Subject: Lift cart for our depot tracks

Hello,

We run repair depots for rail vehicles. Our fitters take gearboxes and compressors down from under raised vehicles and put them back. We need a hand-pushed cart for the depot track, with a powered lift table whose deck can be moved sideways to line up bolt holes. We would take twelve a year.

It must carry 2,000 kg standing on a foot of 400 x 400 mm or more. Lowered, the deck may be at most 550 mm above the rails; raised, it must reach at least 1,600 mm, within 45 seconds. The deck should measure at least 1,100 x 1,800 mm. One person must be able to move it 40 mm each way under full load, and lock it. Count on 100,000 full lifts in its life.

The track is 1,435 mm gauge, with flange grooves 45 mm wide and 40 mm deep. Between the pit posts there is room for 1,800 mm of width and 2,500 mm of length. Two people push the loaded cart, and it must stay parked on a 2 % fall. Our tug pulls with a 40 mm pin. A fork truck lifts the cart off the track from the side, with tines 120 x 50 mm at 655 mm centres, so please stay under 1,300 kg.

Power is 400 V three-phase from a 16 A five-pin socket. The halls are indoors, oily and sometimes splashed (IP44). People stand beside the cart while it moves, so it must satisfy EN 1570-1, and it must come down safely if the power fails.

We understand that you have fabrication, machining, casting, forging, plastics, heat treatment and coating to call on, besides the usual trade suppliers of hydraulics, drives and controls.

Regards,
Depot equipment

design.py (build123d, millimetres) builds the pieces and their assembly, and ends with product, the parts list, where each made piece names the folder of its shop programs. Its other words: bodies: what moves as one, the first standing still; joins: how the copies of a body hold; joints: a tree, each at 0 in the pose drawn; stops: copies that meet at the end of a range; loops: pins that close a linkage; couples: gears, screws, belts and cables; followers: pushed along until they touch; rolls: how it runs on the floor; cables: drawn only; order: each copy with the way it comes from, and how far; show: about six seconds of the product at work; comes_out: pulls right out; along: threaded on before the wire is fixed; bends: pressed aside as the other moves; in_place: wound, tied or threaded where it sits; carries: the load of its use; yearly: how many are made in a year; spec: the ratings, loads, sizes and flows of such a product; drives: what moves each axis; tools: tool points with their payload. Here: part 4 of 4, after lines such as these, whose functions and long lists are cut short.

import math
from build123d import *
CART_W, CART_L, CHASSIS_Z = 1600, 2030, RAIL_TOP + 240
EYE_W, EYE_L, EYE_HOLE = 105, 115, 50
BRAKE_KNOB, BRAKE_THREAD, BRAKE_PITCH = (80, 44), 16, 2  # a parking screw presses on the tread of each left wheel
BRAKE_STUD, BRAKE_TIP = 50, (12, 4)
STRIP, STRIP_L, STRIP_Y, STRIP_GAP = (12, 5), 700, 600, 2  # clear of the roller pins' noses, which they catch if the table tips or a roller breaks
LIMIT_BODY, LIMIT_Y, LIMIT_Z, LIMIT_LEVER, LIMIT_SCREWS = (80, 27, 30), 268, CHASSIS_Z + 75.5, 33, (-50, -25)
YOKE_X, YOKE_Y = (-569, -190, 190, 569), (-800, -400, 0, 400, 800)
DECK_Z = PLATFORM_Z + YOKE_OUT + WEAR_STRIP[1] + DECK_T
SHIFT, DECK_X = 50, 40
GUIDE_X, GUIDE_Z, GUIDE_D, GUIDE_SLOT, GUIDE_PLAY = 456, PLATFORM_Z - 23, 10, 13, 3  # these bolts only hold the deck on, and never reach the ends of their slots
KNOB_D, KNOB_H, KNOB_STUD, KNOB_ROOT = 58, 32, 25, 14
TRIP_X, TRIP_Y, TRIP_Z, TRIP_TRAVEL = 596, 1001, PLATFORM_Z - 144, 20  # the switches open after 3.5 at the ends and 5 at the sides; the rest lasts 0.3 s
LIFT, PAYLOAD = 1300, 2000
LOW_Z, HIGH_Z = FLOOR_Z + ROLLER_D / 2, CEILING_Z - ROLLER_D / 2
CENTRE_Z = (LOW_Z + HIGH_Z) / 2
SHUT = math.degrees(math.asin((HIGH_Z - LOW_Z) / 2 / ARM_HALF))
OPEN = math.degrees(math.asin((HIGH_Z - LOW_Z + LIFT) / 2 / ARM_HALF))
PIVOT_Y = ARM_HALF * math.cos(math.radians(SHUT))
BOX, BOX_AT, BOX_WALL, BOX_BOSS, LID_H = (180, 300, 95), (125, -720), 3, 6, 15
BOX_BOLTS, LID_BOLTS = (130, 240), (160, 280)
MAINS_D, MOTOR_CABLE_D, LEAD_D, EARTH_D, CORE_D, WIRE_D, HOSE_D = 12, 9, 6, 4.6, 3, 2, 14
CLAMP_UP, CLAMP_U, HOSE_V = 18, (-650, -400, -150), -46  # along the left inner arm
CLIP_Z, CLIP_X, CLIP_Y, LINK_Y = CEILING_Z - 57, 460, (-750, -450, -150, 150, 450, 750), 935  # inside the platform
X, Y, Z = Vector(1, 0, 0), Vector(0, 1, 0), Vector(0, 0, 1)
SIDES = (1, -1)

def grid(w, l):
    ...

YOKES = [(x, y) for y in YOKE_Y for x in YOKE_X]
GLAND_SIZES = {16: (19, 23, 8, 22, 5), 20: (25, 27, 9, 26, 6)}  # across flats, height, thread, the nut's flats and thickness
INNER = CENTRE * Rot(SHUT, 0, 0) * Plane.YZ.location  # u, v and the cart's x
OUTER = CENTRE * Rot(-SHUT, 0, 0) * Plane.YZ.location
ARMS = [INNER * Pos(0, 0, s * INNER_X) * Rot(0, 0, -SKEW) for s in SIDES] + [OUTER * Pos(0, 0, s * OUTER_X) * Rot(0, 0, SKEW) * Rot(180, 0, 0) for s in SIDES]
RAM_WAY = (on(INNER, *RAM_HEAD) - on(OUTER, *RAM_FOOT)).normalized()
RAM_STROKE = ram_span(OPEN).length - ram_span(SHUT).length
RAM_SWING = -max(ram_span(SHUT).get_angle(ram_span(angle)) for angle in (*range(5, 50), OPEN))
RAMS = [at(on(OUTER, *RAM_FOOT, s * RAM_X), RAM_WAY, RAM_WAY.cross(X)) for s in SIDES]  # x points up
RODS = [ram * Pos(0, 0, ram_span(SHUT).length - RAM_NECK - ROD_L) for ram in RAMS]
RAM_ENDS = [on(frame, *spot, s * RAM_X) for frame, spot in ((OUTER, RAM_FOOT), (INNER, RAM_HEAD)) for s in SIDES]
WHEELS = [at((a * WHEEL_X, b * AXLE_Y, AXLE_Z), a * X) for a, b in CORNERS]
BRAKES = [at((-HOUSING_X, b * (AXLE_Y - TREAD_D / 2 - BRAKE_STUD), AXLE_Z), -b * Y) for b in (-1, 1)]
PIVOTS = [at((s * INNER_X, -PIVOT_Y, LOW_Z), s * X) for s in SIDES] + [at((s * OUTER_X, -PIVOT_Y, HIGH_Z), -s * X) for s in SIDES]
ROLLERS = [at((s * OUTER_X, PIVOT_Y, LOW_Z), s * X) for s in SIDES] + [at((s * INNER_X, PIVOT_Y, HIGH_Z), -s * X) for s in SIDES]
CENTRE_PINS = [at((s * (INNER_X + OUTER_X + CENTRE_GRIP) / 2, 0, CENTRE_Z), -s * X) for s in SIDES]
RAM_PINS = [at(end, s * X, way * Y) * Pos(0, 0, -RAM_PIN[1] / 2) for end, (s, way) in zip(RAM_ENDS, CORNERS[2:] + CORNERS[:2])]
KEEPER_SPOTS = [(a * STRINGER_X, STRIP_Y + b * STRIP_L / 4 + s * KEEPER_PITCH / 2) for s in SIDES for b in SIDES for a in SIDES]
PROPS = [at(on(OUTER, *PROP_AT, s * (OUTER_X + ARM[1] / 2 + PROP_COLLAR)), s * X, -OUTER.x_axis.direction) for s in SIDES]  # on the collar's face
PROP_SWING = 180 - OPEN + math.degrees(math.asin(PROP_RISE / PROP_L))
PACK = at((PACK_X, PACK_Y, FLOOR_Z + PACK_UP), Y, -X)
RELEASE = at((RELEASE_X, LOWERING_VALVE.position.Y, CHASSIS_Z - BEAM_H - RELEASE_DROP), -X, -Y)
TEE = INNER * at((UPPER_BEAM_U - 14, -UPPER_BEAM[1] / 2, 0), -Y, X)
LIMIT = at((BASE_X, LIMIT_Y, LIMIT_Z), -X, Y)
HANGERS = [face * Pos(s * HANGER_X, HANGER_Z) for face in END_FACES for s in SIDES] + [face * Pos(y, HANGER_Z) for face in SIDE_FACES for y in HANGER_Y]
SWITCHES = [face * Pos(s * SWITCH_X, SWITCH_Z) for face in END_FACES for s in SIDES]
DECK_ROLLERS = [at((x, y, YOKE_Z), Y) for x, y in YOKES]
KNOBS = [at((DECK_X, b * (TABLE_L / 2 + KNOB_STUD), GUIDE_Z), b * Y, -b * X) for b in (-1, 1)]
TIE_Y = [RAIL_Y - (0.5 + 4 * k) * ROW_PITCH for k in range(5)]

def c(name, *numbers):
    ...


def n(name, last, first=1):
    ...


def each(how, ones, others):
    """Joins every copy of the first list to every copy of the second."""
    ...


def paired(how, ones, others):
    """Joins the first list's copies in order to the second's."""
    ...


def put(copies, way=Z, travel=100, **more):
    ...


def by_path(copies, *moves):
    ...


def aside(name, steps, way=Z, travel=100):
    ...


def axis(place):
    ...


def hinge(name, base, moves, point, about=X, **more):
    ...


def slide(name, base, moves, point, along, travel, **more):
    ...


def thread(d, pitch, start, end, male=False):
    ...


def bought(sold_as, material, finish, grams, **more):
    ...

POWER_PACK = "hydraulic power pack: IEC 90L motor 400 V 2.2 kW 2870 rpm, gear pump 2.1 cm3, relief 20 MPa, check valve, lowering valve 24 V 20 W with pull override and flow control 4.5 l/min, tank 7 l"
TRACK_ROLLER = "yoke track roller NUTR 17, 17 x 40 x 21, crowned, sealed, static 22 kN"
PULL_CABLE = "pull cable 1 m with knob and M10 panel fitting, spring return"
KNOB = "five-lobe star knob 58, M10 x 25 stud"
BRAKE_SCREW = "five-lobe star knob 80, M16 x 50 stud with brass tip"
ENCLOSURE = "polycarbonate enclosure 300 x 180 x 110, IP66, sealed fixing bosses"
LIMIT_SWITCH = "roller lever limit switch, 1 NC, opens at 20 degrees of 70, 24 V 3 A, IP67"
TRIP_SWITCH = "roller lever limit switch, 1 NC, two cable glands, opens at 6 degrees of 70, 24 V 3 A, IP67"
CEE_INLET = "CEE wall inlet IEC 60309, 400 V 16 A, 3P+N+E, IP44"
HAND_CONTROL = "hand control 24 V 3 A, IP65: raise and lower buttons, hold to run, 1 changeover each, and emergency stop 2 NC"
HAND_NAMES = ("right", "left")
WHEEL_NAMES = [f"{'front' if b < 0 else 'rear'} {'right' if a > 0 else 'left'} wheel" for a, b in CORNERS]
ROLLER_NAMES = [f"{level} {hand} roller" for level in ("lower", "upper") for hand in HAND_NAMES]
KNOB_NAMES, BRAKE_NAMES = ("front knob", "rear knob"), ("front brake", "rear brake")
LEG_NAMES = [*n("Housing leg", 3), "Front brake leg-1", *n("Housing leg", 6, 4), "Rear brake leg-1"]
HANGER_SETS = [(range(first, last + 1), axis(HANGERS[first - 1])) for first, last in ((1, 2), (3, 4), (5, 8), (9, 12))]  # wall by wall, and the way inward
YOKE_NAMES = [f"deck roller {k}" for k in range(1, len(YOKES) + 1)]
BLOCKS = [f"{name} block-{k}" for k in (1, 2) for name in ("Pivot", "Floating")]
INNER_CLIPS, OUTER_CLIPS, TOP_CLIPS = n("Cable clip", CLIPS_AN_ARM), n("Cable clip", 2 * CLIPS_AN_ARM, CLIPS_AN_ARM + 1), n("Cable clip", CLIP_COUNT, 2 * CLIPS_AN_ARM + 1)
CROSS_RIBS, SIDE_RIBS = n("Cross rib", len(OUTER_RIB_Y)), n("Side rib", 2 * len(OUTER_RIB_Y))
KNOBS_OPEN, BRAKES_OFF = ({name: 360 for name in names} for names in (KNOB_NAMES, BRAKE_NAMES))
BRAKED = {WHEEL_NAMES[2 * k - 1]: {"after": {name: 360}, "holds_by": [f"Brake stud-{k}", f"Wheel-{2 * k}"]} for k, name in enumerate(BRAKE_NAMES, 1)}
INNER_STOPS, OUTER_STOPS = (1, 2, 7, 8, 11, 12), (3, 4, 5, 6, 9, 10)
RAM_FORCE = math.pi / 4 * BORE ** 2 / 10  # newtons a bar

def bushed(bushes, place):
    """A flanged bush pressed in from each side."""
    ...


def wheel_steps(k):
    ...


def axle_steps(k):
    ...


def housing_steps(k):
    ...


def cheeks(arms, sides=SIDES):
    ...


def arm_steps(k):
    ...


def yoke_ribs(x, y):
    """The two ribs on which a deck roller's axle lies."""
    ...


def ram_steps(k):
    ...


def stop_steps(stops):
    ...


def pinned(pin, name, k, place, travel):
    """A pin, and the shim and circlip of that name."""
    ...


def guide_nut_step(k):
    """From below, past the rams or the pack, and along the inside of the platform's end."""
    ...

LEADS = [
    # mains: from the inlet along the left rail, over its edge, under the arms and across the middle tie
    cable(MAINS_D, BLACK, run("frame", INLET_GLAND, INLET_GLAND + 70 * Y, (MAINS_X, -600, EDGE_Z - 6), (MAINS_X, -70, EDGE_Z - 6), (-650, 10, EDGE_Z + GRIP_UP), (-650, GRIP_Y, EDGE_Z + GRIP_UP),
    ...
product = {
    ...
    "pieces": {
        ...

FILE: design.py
        "Fan cowl": bought(POWER_PACK, "mild steel", "#5c6f78 paint", 450),
        "Motor shaft": bought(POWER_PACK, "steel C45", "steel", 1600),
        "Manifold": bought(POWER_PACK, "aluminium", "aluminium", 4500),
        "Gear pump": bought(POWER_PACK, "aluminium", "aluminium", 1500),
        "Oil tank": bought(POWER_PACK, "mild steel", "black paint", 3800),
        "Lowering valve": bought(POWER_PACK, "steel", "black plastic", 400),
        "Release fitting": bought(PULL_CABLE, "zinc steel", "zinc steel", 22, threads=[thread(10, 1.5, (0, 0, 0), (0, 0, -25), True)]),
        "Release knob": bought(PULL_CABLE, "PA6", "#b3201c plastic", 15),
        "Control box": bought(ENCLOSURE, "PC", "dark grey plastic", 600, threads=[thread(4, 0.7, (x, y, BOX[2]), (x, y, BOX[2] - 14)) for x, y in grid(*LID_BOLTS)]),
        "Box lid": bought(ENCLOSURE + ", lid with gasket", "PC", "dark grey plastic", 250),
        **{name: bought(f"cable gland M{d} x 1.5, nylon, IP68", "PA6", "light grey plastic", 12, threads=[thread(d, 1.5, (0, 0, 0), (0, 0, -GLAND_SIZES[d][2]), True)]) for name, d in (("Power gland", 20), ("Signal gland", 16))},
        **{name: bought(f"gland locknut M{d} x 1.5, nylon", "PA6", "light grey plastic", 2, threads=[thread(d, 1.5, (0, 0, 0), (0, 0, GLAND_SIZES[d][4]))]) for name, d in (("Power gland nut", 20), ("Signal gland nut", 16))},
        "DIN rail": bought("top-hat rail 35 x 7.5, EN 60715", "zinc steel", "zinc steel", 50),
        "Motor protector": bought("thermal overload relay, self-resetting, 3 poles and 1 NC, 400 V, 4 to 6.3 A, rail clip", "PA6", "light grey plastic", 300),
        "Contactor": bought("contactor, 3 poles, 400 V 9 A 4 kW, coil 24 V DC 5 W, rail clip", "PA6", "dark grey plastic", 450),
        "Power supply": bought("rail power supply 230 V to 24 V DC 36 W, 1.5 A, fused, rail clip", "PC", "dark grey plastic", 120),
        "Mains terminals": bought("one neutral and two earth terminals 4 mm2, 400 V 32 A, rail clip", "PA6", "#9ab52c plastic", 40),
        "Limit switch": bought(LIMIT_SWITCH, "zinc", "dark grey paint", 180, threads=[thread(5, 0.8, (x, 0, 0), (x, 0, 12)) for x in LIMIT_SCREWS]),
        "Limit lever": bought(LIMIT_SWITCH, "steel", "zinc steel", 20),
        "Trip switch": bought(TRIP_SWITCH, "PBT", "black plastic", 75),
        "Trip lever": bought(TRIP_SWITCH, "steel", "zinc steel", 15),
        "Deck roller hub": bought(TRACK_ROLLER, "bearing steel", "steel", 50),
        "Deck roller": bought(TRACK_ROLLER, "bearing steel", "steel", 100),
        "Star knob": bought(KNOB, "PA6-GF30", "black plastic", 45),
        "Knob stud": bought(KNOB, "zinc steel", "zinc steel", 22, threads=[thread(10, 1.5, (0, 0, 0), (0, 0, -KNOB_STUD), True)]),
        "Brake knob": bought(BRAKE_SCREW, "PA6-GF30", "black plastic", 120),
        "Brake stud": bought(BRAKE_SCREW, "zinc steel", "zinc steel", 90, threads=[thread(BRAKE_THREAD, BRAKE_PITCH, (0, 0, 0), (0, 0, BRAKE_TIP[1] - BRAKE_STUD), True)]),
        "Inlet base": bought(CEE_INLET, "PA6", "#ddd8c4 plastic", 70),
        "Inlet hood": bought(CEE_INLET, "PA6", "#b3201c plastic", 130),
        "Inlet insert": bought(CEE_INLET, "PA6", "dark grey plastic", 15),
        "Inlet pin": bought(CEE_INLET, "brass", "nickel", 6),
        "Hand control": bought(HAND_CONTROL, "PP", "#f4692c plastic", 180),
        "Hand cover": bought(HAND_CONTROL, "PP", "black plastic", 10),
        "Stop button": bought(HAND_CONTROL, "PA6", "#b3201c plastic", 15),
        "Button pad": bought(HAND_CONTROL, "PA6", "black plastic", 30),
        **{name: bought(f"{kind} 2.5 x 100, nylon, 80 N", "PA6", "black plastic", 0.3, flexible=True) for name, kind in (("Lead tie", "releasable cable tie"), ("Mains tie", "cable tie"))},
        **{name: bought(f"edge clip with cord grip for {d} mm", "PA6", "black plastic", 4) for name, d in (("Cord grip", MAINS_D), ("Lead grip", LEAD_D))},
        "Earth lock washer": bought("toothed lock washer DIN 6798 A, M10", "spring steel", "zinc steel", 1),
        "Earth lug": bought("crimp ring terminal M10, yellow, 4-6 mm2", "copper", "tin", 2),
        "Cable clip": bought("weld-on steel cable cleat 19 x 19 for 6 mm", "mild steel", "steel", 11),
        "Hose clamp": bought("hose clamp 14, DIN 3015, with weld plate", "mild steel", "zinc steel", 90),
    },
    "bodies": {
        "frame": c("Side member"),
        **{name: c("Wheel", k) + c("Bearing outer ring", 2 * k - 1, 2 * k) + c("Wheel circlip", k) for k, name in enumerate(WHEEL_NAMES, 1)},
        "inner arms": n("Arm", 2) + n("Arm cap", 4) + cheeks((1, 2)) + n("Centre boss", 2) + n("Centre bush", 4) + c("Upper beam") + c("Torque tube") + n("Head lug", 4) + n("Upper roller pin", 2)
        + [copy for name in ("Pivot pin", "Pivot shim", "Pivot circlip") for copy in n(name, 2)]
        + [copy for name in ("Roller shim", "Roller circlip", "Ram pin", "Ram shim", "Ram circlip") for copy in c(name, 3, 4)]
        + c("Hose tee") + c("Tee screw") + n("Hose clamp", 3) + INNER_CLIPS + c("Pin stop", *INNER_STOPS),
        "outer arms": c("Arm", 3, 4) + n("Arm cap", 8, 5) + cheeks((3, 4)) + n("Centre bush", 8, 5) + n("Centre shim", 4) + c("Lower beam") + n("Foot lug", 4)
        + [copy for name in ("Centre boss", "Pivot pin", "Pivot shim", "Pivot circlip", "Prop catch") for copy in c(name, 3, 4)]
        + [copy for name in ("Beam cheek", "Rest pad", "Lower roller pin", "Roller shim", "Roller circlip", "Ram pin", "Ram shim", "Ram circlip", "Centre pin", "Centre circlip", "Prop pin", "Prop shim", "Prop circlip") for copy in n(name, 2)]
        + OUTER_CLIPS + c("Pin stop", *OUTER_STOPS),
        **{name: c("Roller", k) + c("Roller bush", 2 * k - 1, 2 * k) for k, name in enumerate(ROLLER_NAMES, 1)},
        **{f"{hand} barrel": [f"{name}-{k}" for name in ("Ram barrel", "Ram cap", "Ram eye", "Ram bush", "Ram gland", "Rod bush", "Wiper", "Breather", "Burst valve")] for k, hand in enumerate(HAND_NAMES, 1)},
        **{f"{hand} rod": [f"{name}-{k}" for name in ("Piston rod", "Piston", "Piston seal", "Guide ring")] + c("Ram eye", k + 2) + c("Ram bush", k + 2) for k, hand in enumerate(HAND_NAMES, 1)},
        "platform": c("Platform plate") + n("Track plate", 2) + n("Platform side", 2) + n("Platform end", 2) + n("Stringer", 2) + n("Middle rib", 2) + CROSS_RIBS + SIDE_RIBS + BLOCKS[2:] + n("Pivot bush", 8, 5)
        + c("Type plate") + c("Guide strip", 5, 6) + n("Keeper strip", 4) + n("Weld stud", 16, 9) + n("Keeper washer", 8) + n("Keeper nut", 8) + TOP_CLIPS + n("Deck roller axle", len(YOKES)) + n("Deck roller hub", len(YOKES))
        + n("Switch screw", 8) + [copy for name in ("Hanger", "Hanger spacer", "Hanger screw", "Hanger nut") for copy in n(name, len(HANGERS))]
        + [copy for name in ("Trip switch", "Buffer lug", "Deck buffer", "Guide washer", "Guide bolt", "Guide nut") for copy in n(name, 4)],
        **{name: c("Deck roller", k) for k, name in enumerate(YOKE_NAMES, 1)},
        "deck": c("Deck plate") + n("Side skirt", 2) + n("End skirt", 2) + n("Wear strip", len(YOKE_Y)),
        **{name: c("Star knob", k) + c("Knob stud", k) for k, name in enumerate(KNOB_NAMES, 1)},
        **{name: c("Brake knob", k) + c("Brake stud", k) for k, name in enumerate(BRAKE_NAMES, 1)},
        "trip bar": n("Side trip bar", 2) + n("End trip bar", 2) + n("Trip corner", 4) + n("Hanger pin", len(HANGERS)),
        **{f"trip lever {k}": c("Trip lever", k) for k in range(1, 5)},
        **{f"{hand} prop": c("Service prop", k) for k, hand in enumerate(HAND_NAMES, 1)},
        "pump shaft": c("Motor shaft"),
        "limit lever": c("Limit lever"),
        "release knob": c("Release knob"),
    },
    "joins": [  # welds are MAG fillets, stitched on the long seams; those of the rams and the lower beam run all round; the studs are arc stud welds
        # The centre bosses are welded through and capped with an 8 mm fillet all round; on the inner arms the toes are ground before the upper beam goes on
        # The torque tube has an 8 mm fillet all round, the upper beam one of 10; the groove between beam and boss is filled level from above and below
        # Pivot blocks and ram lugs are bored first, and a mandrel holds each set in line while it is welded
        *each("weld", n("Side member", 2), n("End beam", 2) + n("Fork pocket", 2)), *paired("weld", n("Beam cap", 4), n("End beam", 2)), *paired("weld", n("Arm cap", 8), n("Arm", 4)),
        *paired("weld", LEG_NAMES, n("Front housing top", 2) + n("Housing top", 2)),
        *paired("weld", LEG_NAMES[::2], n("End beam", 2)), *paired("weld", LEG_NAMES[1::4] + LEG_NAMES[3::4], n("Side member", 2)),
        *paired("weld", n("Towing eye", 2), n("End beam", 2)), *paired("weld", n("Stub axle", 4), n("Axle tube", 2)),
        *paired("weld", c("Axle lug", 1, 3, 5, 7), n("Axle tube", 2)), *paired("weld", c("Axle lug", 2, 4, 6, 8), n("Stub axle", 4)),
        *paired("weld", c("Axle lug", 1, 2, 5, 6, 3, 4, 7, 8), n("Side member", 2)),

        *paired("weld", n("Weld stud", 4), n("End beam", 2)), *paired("weld", c("Weld stud", 5, 7, 6, 8), n("Side member", 2)),
        *paired("press", n("Bearing outer ring", 8), n("Wheel", 4)),
        *each("weld", n("Base rail", 2), n("Base tie", 3) + c("Front plate")), *each("weld", c("Pack tray"), n("Base tie", 2)), *each("weld", BLOCKS[:2], c("Base tie")),
        *[join for pair in (c("Guide strip", 1, 2), c("Guide strip", 3, 4), n("Arm stop", 2), n("Prop catch", 2)) for join in paired("weld", pair, n("Base rail", 2))],
        *[join for k in range(1, 5) for join in each("weld", cheeks([k]), c("Arm", k))],
        *[join for pair in (n("Beam cheek", 2), n("Prop pin", 2), c("Prop catch", 3, 4)) for join in paired("weld", pair, c("Arm", 3, 4))],
        *paired("weld", n("Centre boss", 4), n("Arm", 4)), *each("weld", c("Upper beam") + c("Torque tube"), n("Arm", 2)),
        *each("weld", c("Lower beam"), n("Beam cheek", 2) + n("Foot lug", 4) + n("Rest pad", 2)), *each("weld", c("Upper beam"), n("Head lug", 4)),
        *paired("press", n("Centre bush", 8), n("Centre boss", 4)), *paired("press", n("Pivot bush", 8), BLOCKS), *paired("press", n("Roller bush", 8), n("Roller", 4)),
        *paired("weld", n("Ram eye", 4), n("Ram cap", 2) + n("Piston rod", 2)), *paired("weld", n("Ram cap", 2), n("Ram barrel", 2)),
        *paired("press", n("Ram bush", 4), n("Ram eye", 4)), *paired("press", n("Wiper", 2), n("Ram gland", 2)), *paired("press", n("Rod bush", 2), n("Ram gland", 2)),
        *each("weld", c("Platform plate"), n("Track plate", 2) + n("Platform side", 2) + n("Platform end", 2) + n("Stringer", 2) + BLOCKS[2:] + n("Middle rib", 2) + CROSS_RIBS + SIDE_RIBS),
        *each("weld", n("Platform end", 2), n("Platform side", 2) + n("Stringer", 2)), *each("weld", n("Stringer", 2), n("Middle rib", 2) + CROSS_RIBS),
        *each("weld", n("Middle rib", 2), n("Platform side", 2)), *paired("weld", SIDE_RIBS, n("Platform side", 2)), *paired("weld", c("Guide strip", 5, 6), n("Stringer", 2)),
        *paired("weld", c("Weld stud", *range(9, 17, 2), *range(10, 17, 2)), n("Stringer", 2)),
        *each("weld", n("Buffer lug", 4), c("Platform plate")), *paired("weld", n("Buffer lug", 4), c("Side rib", 1, 9, 8, 16)),
        *[join for k, spot in enumerate(YOKES, 1) for join in each("rests", c("Deck roller axle", k), yoke_ribs(*spot))],
        *each("glue", c("Type plate"), c("Platform end")), *each("weld", c("Release bracket"), c("Side member", 2)),  # the type plate has an adhesive film
        *paired("glue", n("Trip corner", 4), n("End trip bar", 2)), *paired("glue", c("Trip corner", 1, 3, 2, 4), n("Side trip bar", 2)),
        *each("weld", c("Deck plate"), n("Side skirt", 2) + n("End skirt", 2) + n("Wear strip", len(YOKE_Y))), *each("weld", n("Side skirt", 2), n("End skirt", 2)),
        *each("clamp", c("Motor protector") + c("Contactor") + c("Power supply") + c("Mains terminals"), c("DIN rail")),
        *paired("weld", n("Pin stop", 12), c("Cheek", 4, 7, 11, 13) + n("Beam cheek", 2) + c("Cheek", 1, 6) + c("Foot lug", 2, 3) + c("Head lug", 2, 3)),
        *paired("snap", n("Pivot circlip", 4), n("Pivot pin", 4)), *paired("snap", n("Ram circlip", 4), n("Ram pin", 4)), *paired("snap", n("Prop circlip", 2), n("Prop pin", 2)),
        *paired("snap", n("Roller circlip", 4), n("Lower roller pin", 2) + n("Upper roller pin", 2)),
        *paired("clamp", c("Lead grip") + c("Cord grip"), n("Base rail", 2)), *each("rests", c("Hand control"), c("Cradle")),
        *each("tie", n("Lead tie", len(TIE_Y)), c("Base rail", 1)), *each("tie", n("Mains tie", 3), c("Base rail", 2)),
        *each("weld", n("Hose clamp", len(CLAMP_U)), c("Arm", 2)), *paired("weld", INNER_CLIPS + OUTER_CLIPS, c("Arm", 1, 3)),
        *paired("weld", TOP_CLIPS, len(CLIP_Y) * c("Platform side", 2) + c("Platform end", 1, 1, 2) + c("Platform plate", 1, 1)),
    ],
    "joints": [
        *[hinge(name, "frame", name, place.position, **BRAKED.get(name, {})) for name, place in zip(WHEEL_NAMES, WHEELS)],
        # 9 N m on each parking screw press its tip on the tread with 2.8 kN; together they hold 1.1 kN.
        *[{"name": name, "type": "screw", "on": "frame", "moves": name, "at": list(place.position), "axis": list(axis(place)), "pitch": BRAKE_PITCH, "range": [0, 7200], "comes_out": True} for name, place in zip(BRAKE_NAMES, BRAKES)],
        hinge("lower pivot", "frame", "inner arms", (0, -PIVOT_Y, LOW_Z), range=[0, OPEN - SHUT]),
        hinge("centre pin", "inner arms", "outer arms", (0, 0, CENTRE_Z), -X, range=[0, 2 * (OPEN - SHUT)]),
        hinge("upper pivot", "outer arms", "platform", (0, -PIVOT_Y, HIGH_Z), range=[0, OPEN - SHUT]),
        *[hinge(name, base, name, place.position) for name, base, place in zip(ROLLER_NAMES, ["outer arms"] * 2 + ["inner arms"] * 2, ROLLERS)],
        *[hinge(f"{hand} ram foot", "outer arms", f"{hand} barrel", place.position, range=[RAM_SWING, 0]) for hand, place in zip(HAND_NAMES, RAMS)],
        # The limit switch ends the stroke; 3 mm further the pistons meet their screwed glands, and the relief valve opens.
        *[slide(f"{hand} ram", f"{hand} barrel", f"{hand} rod", place.position, RAM_WAY, [0, RAM_STROKE]) for hand, place in zip(HAND_NAMES, RODS)],
        slide("deck shift", "platform", "deck", (DECK_X, 0, GUIDE_Z), X, [-SHIFT - DECK_X, SHIFT - DECK_X], after=KNOBS_OPEN, holds_by=["Knob stud-1", "Platform end-1"]),
        *[{"name": name, "type": "screw", "on": "deck", "moves": name, "at": list(place.position), "axis": list(axis(place)), "pitch": 1.5, "range": [0, 3600], "comes_out": True} for name, place in zip(KNOB_NAMES, KNOBS)],
        *[hinge(name, "platform", name, place.position, Y) for name, place in zip(YOKE_NAMES, DECK_ROLLERS)],
        slide("trip bar", "platform", "trip bar", (0, 0, TRIP_Z), Z, [0, TRIP_TRAVEL], holds_by="hand"),  # it hangs in twelve slots, and whatever is in its way lifts or tilts it
        *[hinge(f"trip lever {k}", "platform", f"trip lever {k}", place.position, -s * axis(place), range=[0, 70]) for k, (place, s) in enumerate(zip(SWITCHES, 2 * SIDES), 1)],
        *[hinge(f"{hand} prop", "outer arms", f"{hand} prop", place.position, -X, range=[0, PROP_SWING], after={"right ram": RAM_STROKE}) for hand, place in zip(HAND_NAMES, PROPS)],
        hinge("pump", "frame", "pump shaft", PACK.position, Y),
        hinge("limit lever", "frame", "limit lever", LIMIT.position, -X, range=[0, 70]),
        slide("release knob", "frame", "release knob", RELEASE.position, -X, [0, 5]),
    ],
    "loops": [
        {"between": ["frame", "outer arms"], "type": "slot", "at": list(ROLLERS[0].position), "axis": list(X), "along": list(Y)},
        {"between": ["platform", "inner arms"], "type": "slot", "at": list(ROLLERS[2].position), "axis": list(X), "along": list(Y)},
        *[{"between": [f"{hand} rod", "inner arms"], "at": list(end), "axis": list(X)} for hand, end in zip(HAND_NAMES, RAM_ENDS[2:])],
    ],
    "stops": [
        # Closed, the outer arms lie on their stops; under load the inner arms settle on the rest pads too.
        {"joint": "lower pivot", "at": 0, "between": ["Arm-3", "Arm stop-1"]},
        *[{"joint": "deck shift", "at": s * SHIFT - DECK_X, "between": [skirt, "Platform plate-1"]} for s, skirt in zip(SIDES, c("Side skirt", 2, 1))],
        *[{"joint": name, "at": 0, "between": [f"Brake stud-{k}", f"Wheel-{2 * k}"]} for k, name in enumerate(BRAKE_NAMES, 1)],
        *[{"joint": "trip bar", "at": end, "between": ["Hanger pin-1", "Hanger-1"]} for end in (0, TRIP_TRAVEL)],
        *[{"joint": name, "at": 0, "between": [f"Knob stud-{k}", f"Platform end-{k}"]} for k, name in enumerate(KNOB_NAMES, 1)],
        *[{"joint": f"{hand} prop", "at": end, "between": [f"Service prop-{k}", other]} for k, hand in enumerate(HAND_NAMES, 1) for end, other in ((0, f"Prop catch-{k + 2}"), (PROP_SWING, f"Base rail-{k}"))],
    ],
    "bends": [[f"Deck buffer-{k}", f"Side skirt-{2 - k % 2}"] for k in range(1, 5)],
    "couples": [{"follows": name, "drive": "deck shift", "between": [f"Deck roller-{k + 1}", f"Wear strip-{k // len(YOKE_X) + 1}"], "friction": True} for k, name in enumerate(YOKE_NAMES)],
    "followers": [
        *[{"joint": f"trip lever {k}", "between": [f"Trip lever-{k}", f"End trip bar-{(k + 1) // 2}"], "toward": -1} for k in range(1, 5)],
        {"joint": "limit lever", "between": ["Limit lever-1", "Lower roller pin-1"], "toward": -1},
    ],
    "rolls": {"along": list(Y), "wheels": [[name, f"Wheel-{k}"] for k, name in enumerate(WHEEL_NAMES, 1)]},
    "drives": [  # 190 bar at the motor's rating and 200 at the relief valve; 5.7 l/min lift the table in 37 s
        *[{"joint": f"{hand} ram", "by": [f"Ram barrel-{k}", f"Piston rod-{k}"], "rated": round(190 * RAM_FORCE), "peak": round(200 * RAM_FORCE), "speed": 9.5, "brake": True} for k, hand in enumerate(HAND_NAMES, 1)],
        {"joint": "pump", "by": ["Pump motor-1", "Motor shaft-1"], "rated": 7.3, "peak": 17, "speed": 2870 * 6},
    ],
    "tools": [{"on": "Deck plate-1", "at": [DECK_X, 0, DECK_Z], "payload_kg": PAYLOAD}],
    "carries": [{"on": c("Deck plate"), "newtons": round(9.81 * PAYLOAD)}],
    # Supply rails:
    #   400 V 3P+N+E, 16 A, from the inlet by 5 x 2.5 mm2 to the motor protector, the power supply and the neutral and earth terminals.
    #     The plug is the isolator (EN 60204-1, to 16 A and 3 kW), and the socket's breaker clears a short circuit.
    #   400 V, 4.6 A (32 A at the start), from the protector through the contactor by 4 x 1.5 mm2 to the pump motor.
    #     The protector, set to 4.6 A, opens the contactor's coil and resets itself as it cools; lowering stays alive.
    #   24 V DC, 1.5 A, from the power supply to J1 and the self-resetting fuse F1 of the relay board.
    # Relay board, all at 24 V by 0.75 mm2:
    #   J2 hand control, by 6 x 0.34 mm2: one contact of its stop button opens the 24 V of buttons, relays, contactor and valve, the other the 0 V of contactor and valve.
    #     Its raise and lower cores only reach the coils of K1 and K2, and rest on 0 V: a live core that is crushed against one shorts the supply.
    #   J3 limit switch, closed until the top, in series with raise relay K1; K1 drives the contactor coil (0.2 A) on J5.
    #   J4 four trip switches in series, which hold latch K3; plugging in, releasing the stop button or K1's contact sets it.
    #   J6 lowering valve (0.85 A), driven by K2 through K3 and the trip switches; a Zener clamp lets it shut at once.
    # Oil, 200 bar at most: one compact hose DN6 (400 bar, bend radius 45) from the manifold to the tee, and one from there to each burst valve.
    "cables": LEADS,
    "order": [  # weldments are bored and painted before anything is fitted to them, and the scissors are propped open for platform, hoses and leads
        *aside("chassis", [
            put(n("Side member", 2)), put(c("End beam", 1), -Y), put(c("End beam", 2), Y), put(c("Beam cap", 1, 3), X, 20), put(c("Beam cap", 2, 4), -X, 20),
            put(n("Fork pocket", 2), -Z), put(n("Towing eye", 2) + c("Release bracket"), -Z, 30), *axle_steps(1), *axle_steps(2),
            *[step for k in range(1, 5) for step in housing_steps(k)], put(n("Weld stud", 8), Z, 40), *[step for k in range(1, 5) for step in wheel_steps(k)],
            *[put(c("Brake knob", k) + c("Brake stud", k), axis(place), 60) for k, place in enumerate(BRAKES, 1)],
            put(c("Release fitting") + c("Release knob"), -X, 40), put(c("Release nut"), X, 30)], Z, 300),
        *aside("base", [
            put(n("Base tie", 3)), put(c("Pack tray"), Z, 30), put(c("Base rail", 1), X, 30), put(c("Base rail", 2), -X, 30), put(BLOCKS[:2]), put(c("Front plate"), -Y, 30),
            put(n("Arm stop", 2) + n("Prop catch", 2)), put(n("Guide strip", 2), Z, 50), put(c("Guide strip", 3, 4), Z, 30), *[step for k in (1, 2) for step in bushed(c("Pivot bush", 2 * k - 1, 2 * k), PIVOTS[k - 1])],
            put(c("Earth washer"), -Y, 20), put(c("Earth bolt"), -Y, 40), put(c("Earth lock washer"), Y, 30), put(c("Earth lug"), Y, 30), put(c("Earth nut"), Y, 30), put(c("Cord grip") + c("Lead grip"), Z, 20),
            put(c("Limit plate"), X, 20), put(n("Limit washer", 2), X, 20), put(n("Limit bolt", 2), X, 30), put(n("Limit nut", 2), -X, 20), put(c("Limit switch") + c("Limit lever"), -X, 60), put(n("Limit screw", 2), X, 30),
            put([f"{name}-1" for name in ("Pump motor", "Fan cowl", "Motor shaft", "Manifold", "Gear pump", "Oil tank", "Lowering valve")], Z, 250), put(n("Pack screw", 4), Z, 250), put(n("Pack nut", 4), -Z, 30),
            *aside("box", [put(c("Control box")), put(n("Power gland", 2) + n("Signal gland", 5), Y, 30), put(n("Power gland nut", 2) + n("Signal gland nut", 5), -Y, 20)], Z, 120),
            *aside("panel", [put(c("Mounting plate")), put(c("DIN rail"), Z, 20), put(n("DIN screw", 2), Z, 20),
                             *[put(c(name), -X, 160) for name in ("Motor protector", "Contactor", "Power supply", "Mains terminals")],
                             put(n("Standoff", 4), Z, 20), put(c("Relay board"), Z, 20), put(n("Board screw", 4), Z, 20)], Z, 120),
            put(n("Box screw", 4), Z, 120), put(c("Box lid"), Z, 30), put(n("Lid screw", 4), Z, 40)], Z, 120),
        put(n("Base washer", 8), Z, 80), put(n("Base nut", 8), Z, 80),
        {"group": "scissors", "steps": [
            *aside("outer pair", [put(c("Lower beam")), put(n("Foot lug", 4), -axis(OUTER * Rot(0, 90, 0)), 90), *arm_steps(3), *arm_steps(4), put(n("Rest pad", 2), Z, 20), *stop_steps(OUTER_STOPS), put(OUTER_CLIPS, X, 20),
                                  *[step for k in (3, 4) for step in bushed(c("Centre bush", 2 * k - 1, 2 * k), ARMS[k - 1])],
                                  *[put(c(name, k), axis(place), 50) for k, place in enumerate(PROPS, 1) for name in ("Service prop", "Prop shim", "Prop circlip")]]),
            *aside("inner pair", [put(c("Upper beam") + c("Torque tube")), put(n("Head lug", 4), axis(INNER * Rot(0, 90, 0)), 100), *arm_steps(1), *arm_steps(2), put(n("Hose clamp", 3), X, 50), *stop_steps(INNER_STOPS),
                                  put(INNER_CLIPS, -X, 20), *[step for k in (1, 2) for step in bushed(c("Centre bush", 2 * k - 1, 2 * k), ARMS[k - 1])],
                                  put(c("Hose tee"), axis(TEE), 40), put(c("Tee screw"), axis(TEE), 50)], Z, 300),
            put(n("Centre shim", 2)),
            *[step for k, place in enumerate(CENTRE_PINS, 1) for step in (put(c("Centre pin", k), -axis(place), 250), put(c("Centre shim", k + 2), axis(place), 50), put(c("Centre circlip", k), axis(place), 50))],
            *[step for k, place in enumerate(ROLLERS, 1) for step in (
                *aside(ROLLER_NAMES[k - 1], [put(c("Roller", k)), *bushed(c("Roller bush", 2 * k - 1, 2 * k), place)], Y),
                *pinned(c("Lower roller pin", k) if k < 3 else c("Upper roller pin", k - 2), "Roller", k, place, 140))],
            *ram_steps(1), *ram_steps(2), *[step for k, place in enumerate(RAM_PINS, 1) for step in pinned(c("Ram pin", k), "Ram", k, place, 110)]]},
        by_path(["@scissors"], 12 * Y, 6 * Y + 10 * Z, 300 * Z),  # lowered behind the guide strips, then pushed in under them
        *[step for k, s in enumerate(SIDES, 1) for step in (by_path(c("Pivot pin", k), -s * 95 * X, 250 * Z), by_path(c("Pivot shim", k), s * 11 * X, 250 * Z), by_path(c("Pivot circlip", k), s * 8 * X, 250 * Z))],
        *aside("platform", [
            put(c("Platform plate")), put(n("Track plate", 2), Z, 20), put(n("Stringer", 2) + BLOCKS[2:], -Z), put(c("Guide strip", 5, 6) + n("Weld stud", 16, 9), -Z, 50), put(n("Platform side", 2), -Z),
            put(n("Middle rib", 2) + CROSS_RIBS + SIDE_RIBS, -Z), put(n("Buffer lug", 4), -Z), put(c("Platform end", 1), -Y, 30), put(c("Platform end", 2), Y, 30), put(TOP_CLIPS, -Z, 50),
            *[step for k, s in zip((3, 4), SIDES) for step in (put(c("Pivot bush", 2 * k - 1), -s * X, 40), put(c("Pivot bush", 2 * k), s * X, 40))], put(c("Type plate"), -Y, 10),
            *[step for k, name in enumerate(YOKE_NAMES, 1) for step in aside(name, [put(c("Deck roller axle", k)), put(c("Deck roller hub", k) + c("Deck roller", k), Y, 40)], Z, 50)],
            put(c("Deck buffer", 1, 3), X, 50), put(c("Deck buffer", 2, 4), -X, 50),
            *[step for k, way in ((1, Y), (3, -Y)) for step in (put(c("Trip switch", k, k + 1) + c("Trip lever", k, k + 1), way, 50), put(n("Switch screw", 2 * k + 2, 2 * k - 1), way, 40))],
            *[step for ks, way in HANGER_SETS for step in (put(c("Hanger screw", *ks), -way, 40), *[put(c(name, *ks), way, 30) for name in ("Hanger spacer", "Hanger", "Hanger nut")])],
            *aside("trip frame", [put(c("End trip bar", 1)), put(c("Trip corner", 1), X, 40), put(c("Trip corner", 2), -X, 40), put(n("Side trip bar", 2), Y, 40),
                                  *aside("rear trip bar", [put(c("End trip bar", 2)), put(c("Trip corner", 3), X, 40), put(c("Trip corner", 4), -X, 40)], Y, 40)], -Z, 60),
            *[put(c("Hanger pin", *ks), way, 30) for ks, way in HANGER_SETS]], Z, 300),
        *[step for k, s in zip((3, 4), SIDES) for step in (
            put(c("Pivot pin", k), s * X, 160), *[by_path(c(name, k), -s * 12 * X, -45 * Z, -s * 110 * X, 150 * Y, -380 * Z) for name in ("Pivot shim", "Pivot circlip")])],
        by_path(c("Keeper strip", 1, 2), -30 * Z, STRIP_L / 4 * Y, -400 * Z), by_path(c("Keeper strip", 3, 4), -30 * Z, -STRIP_L / 4 * Y, -400 * Z),
        *[by_path(c(name, k, k + 1), -30 * Z, (STRIP_Y - KEEPER_SPOTS[k][1]) * Y, -400 * Z) for name in ("Keeper washer", "Keeper nut") for k in range(1, 9, 2)],
        *aside("deck", [put(c("Deck plate")), put(n("Wear strip", len(YOKE_Y)), -Z, 30), put(c("Side skirt", 1), X, 30), put(c("Side skirt", 2), -X, 30), put(c("End skirt", 1), -Y, 30), put(c("End skirt", 2), Y, 30)], Z, 120),
        *[step for k, way in ((1, -Y), (2, Y)) for step in (*[put(c(name, 2 * k - 1, 2 * k), way, 40) for name in ("Guide washer", "Guide bolt")], put(c("Star knob", k) + c("Knob stud", k), way, 40))],
        *[guide_nut_step(k) for k in range(1, 5)],
        put(c("Inlet base")), put(n("Inlet screw", 2), Z, 60), put(c("Inlet hood") + c("Inlet insert") + n("Inlet pin", 5)),
        put(c("Cradle")), put(n("Cradle screw", 2), Z, 60), put(c("Hand control") + c("Hand cover") + c("Stop button") + c("Button pad")),
        {"put": n("Lead tie", len(TIE_Y)) + n("Mains tie", 3), "in_place": "tied"},
    ],
    "show": [
        {"move": BRAKES_OFF, "seconds": 0.2},
        {"move": {"roll": 600}, "seconds": 0.9},
        {"move": {name: 0 for name in BRAKE_NAMES}, "seconds": 0.2},
        {"move": {"right ram": RAM_STROKE, "pump": 3600}, "seconds": 2},
        {"move": KNOBS_OPEN, "seconds": 0.3},
        {"move": {"deck shift": -2 * DECK_X}, "seconds": 0.7},
        {"move": {name: 0 for name in KNOB_NAMES}, "seconds": 0.3},
        {"move": {"right ram": 0}, "seconds": 1.5},
        {"move": BRAKES_OFF, "seconds": 0.2},
        {"move": {"roll": 0}, "seconds": 0.9},
    ],
    "spec": {"size": [CART_W, CART_L + 2 * EYE_L, None], "grams": 1110000, "volts": 400, "watts": 2200, "ip": 44,
             "loads": [{"in": barrel, "bar": 200} for barrel in n("Ram barrel", 2)]},
}
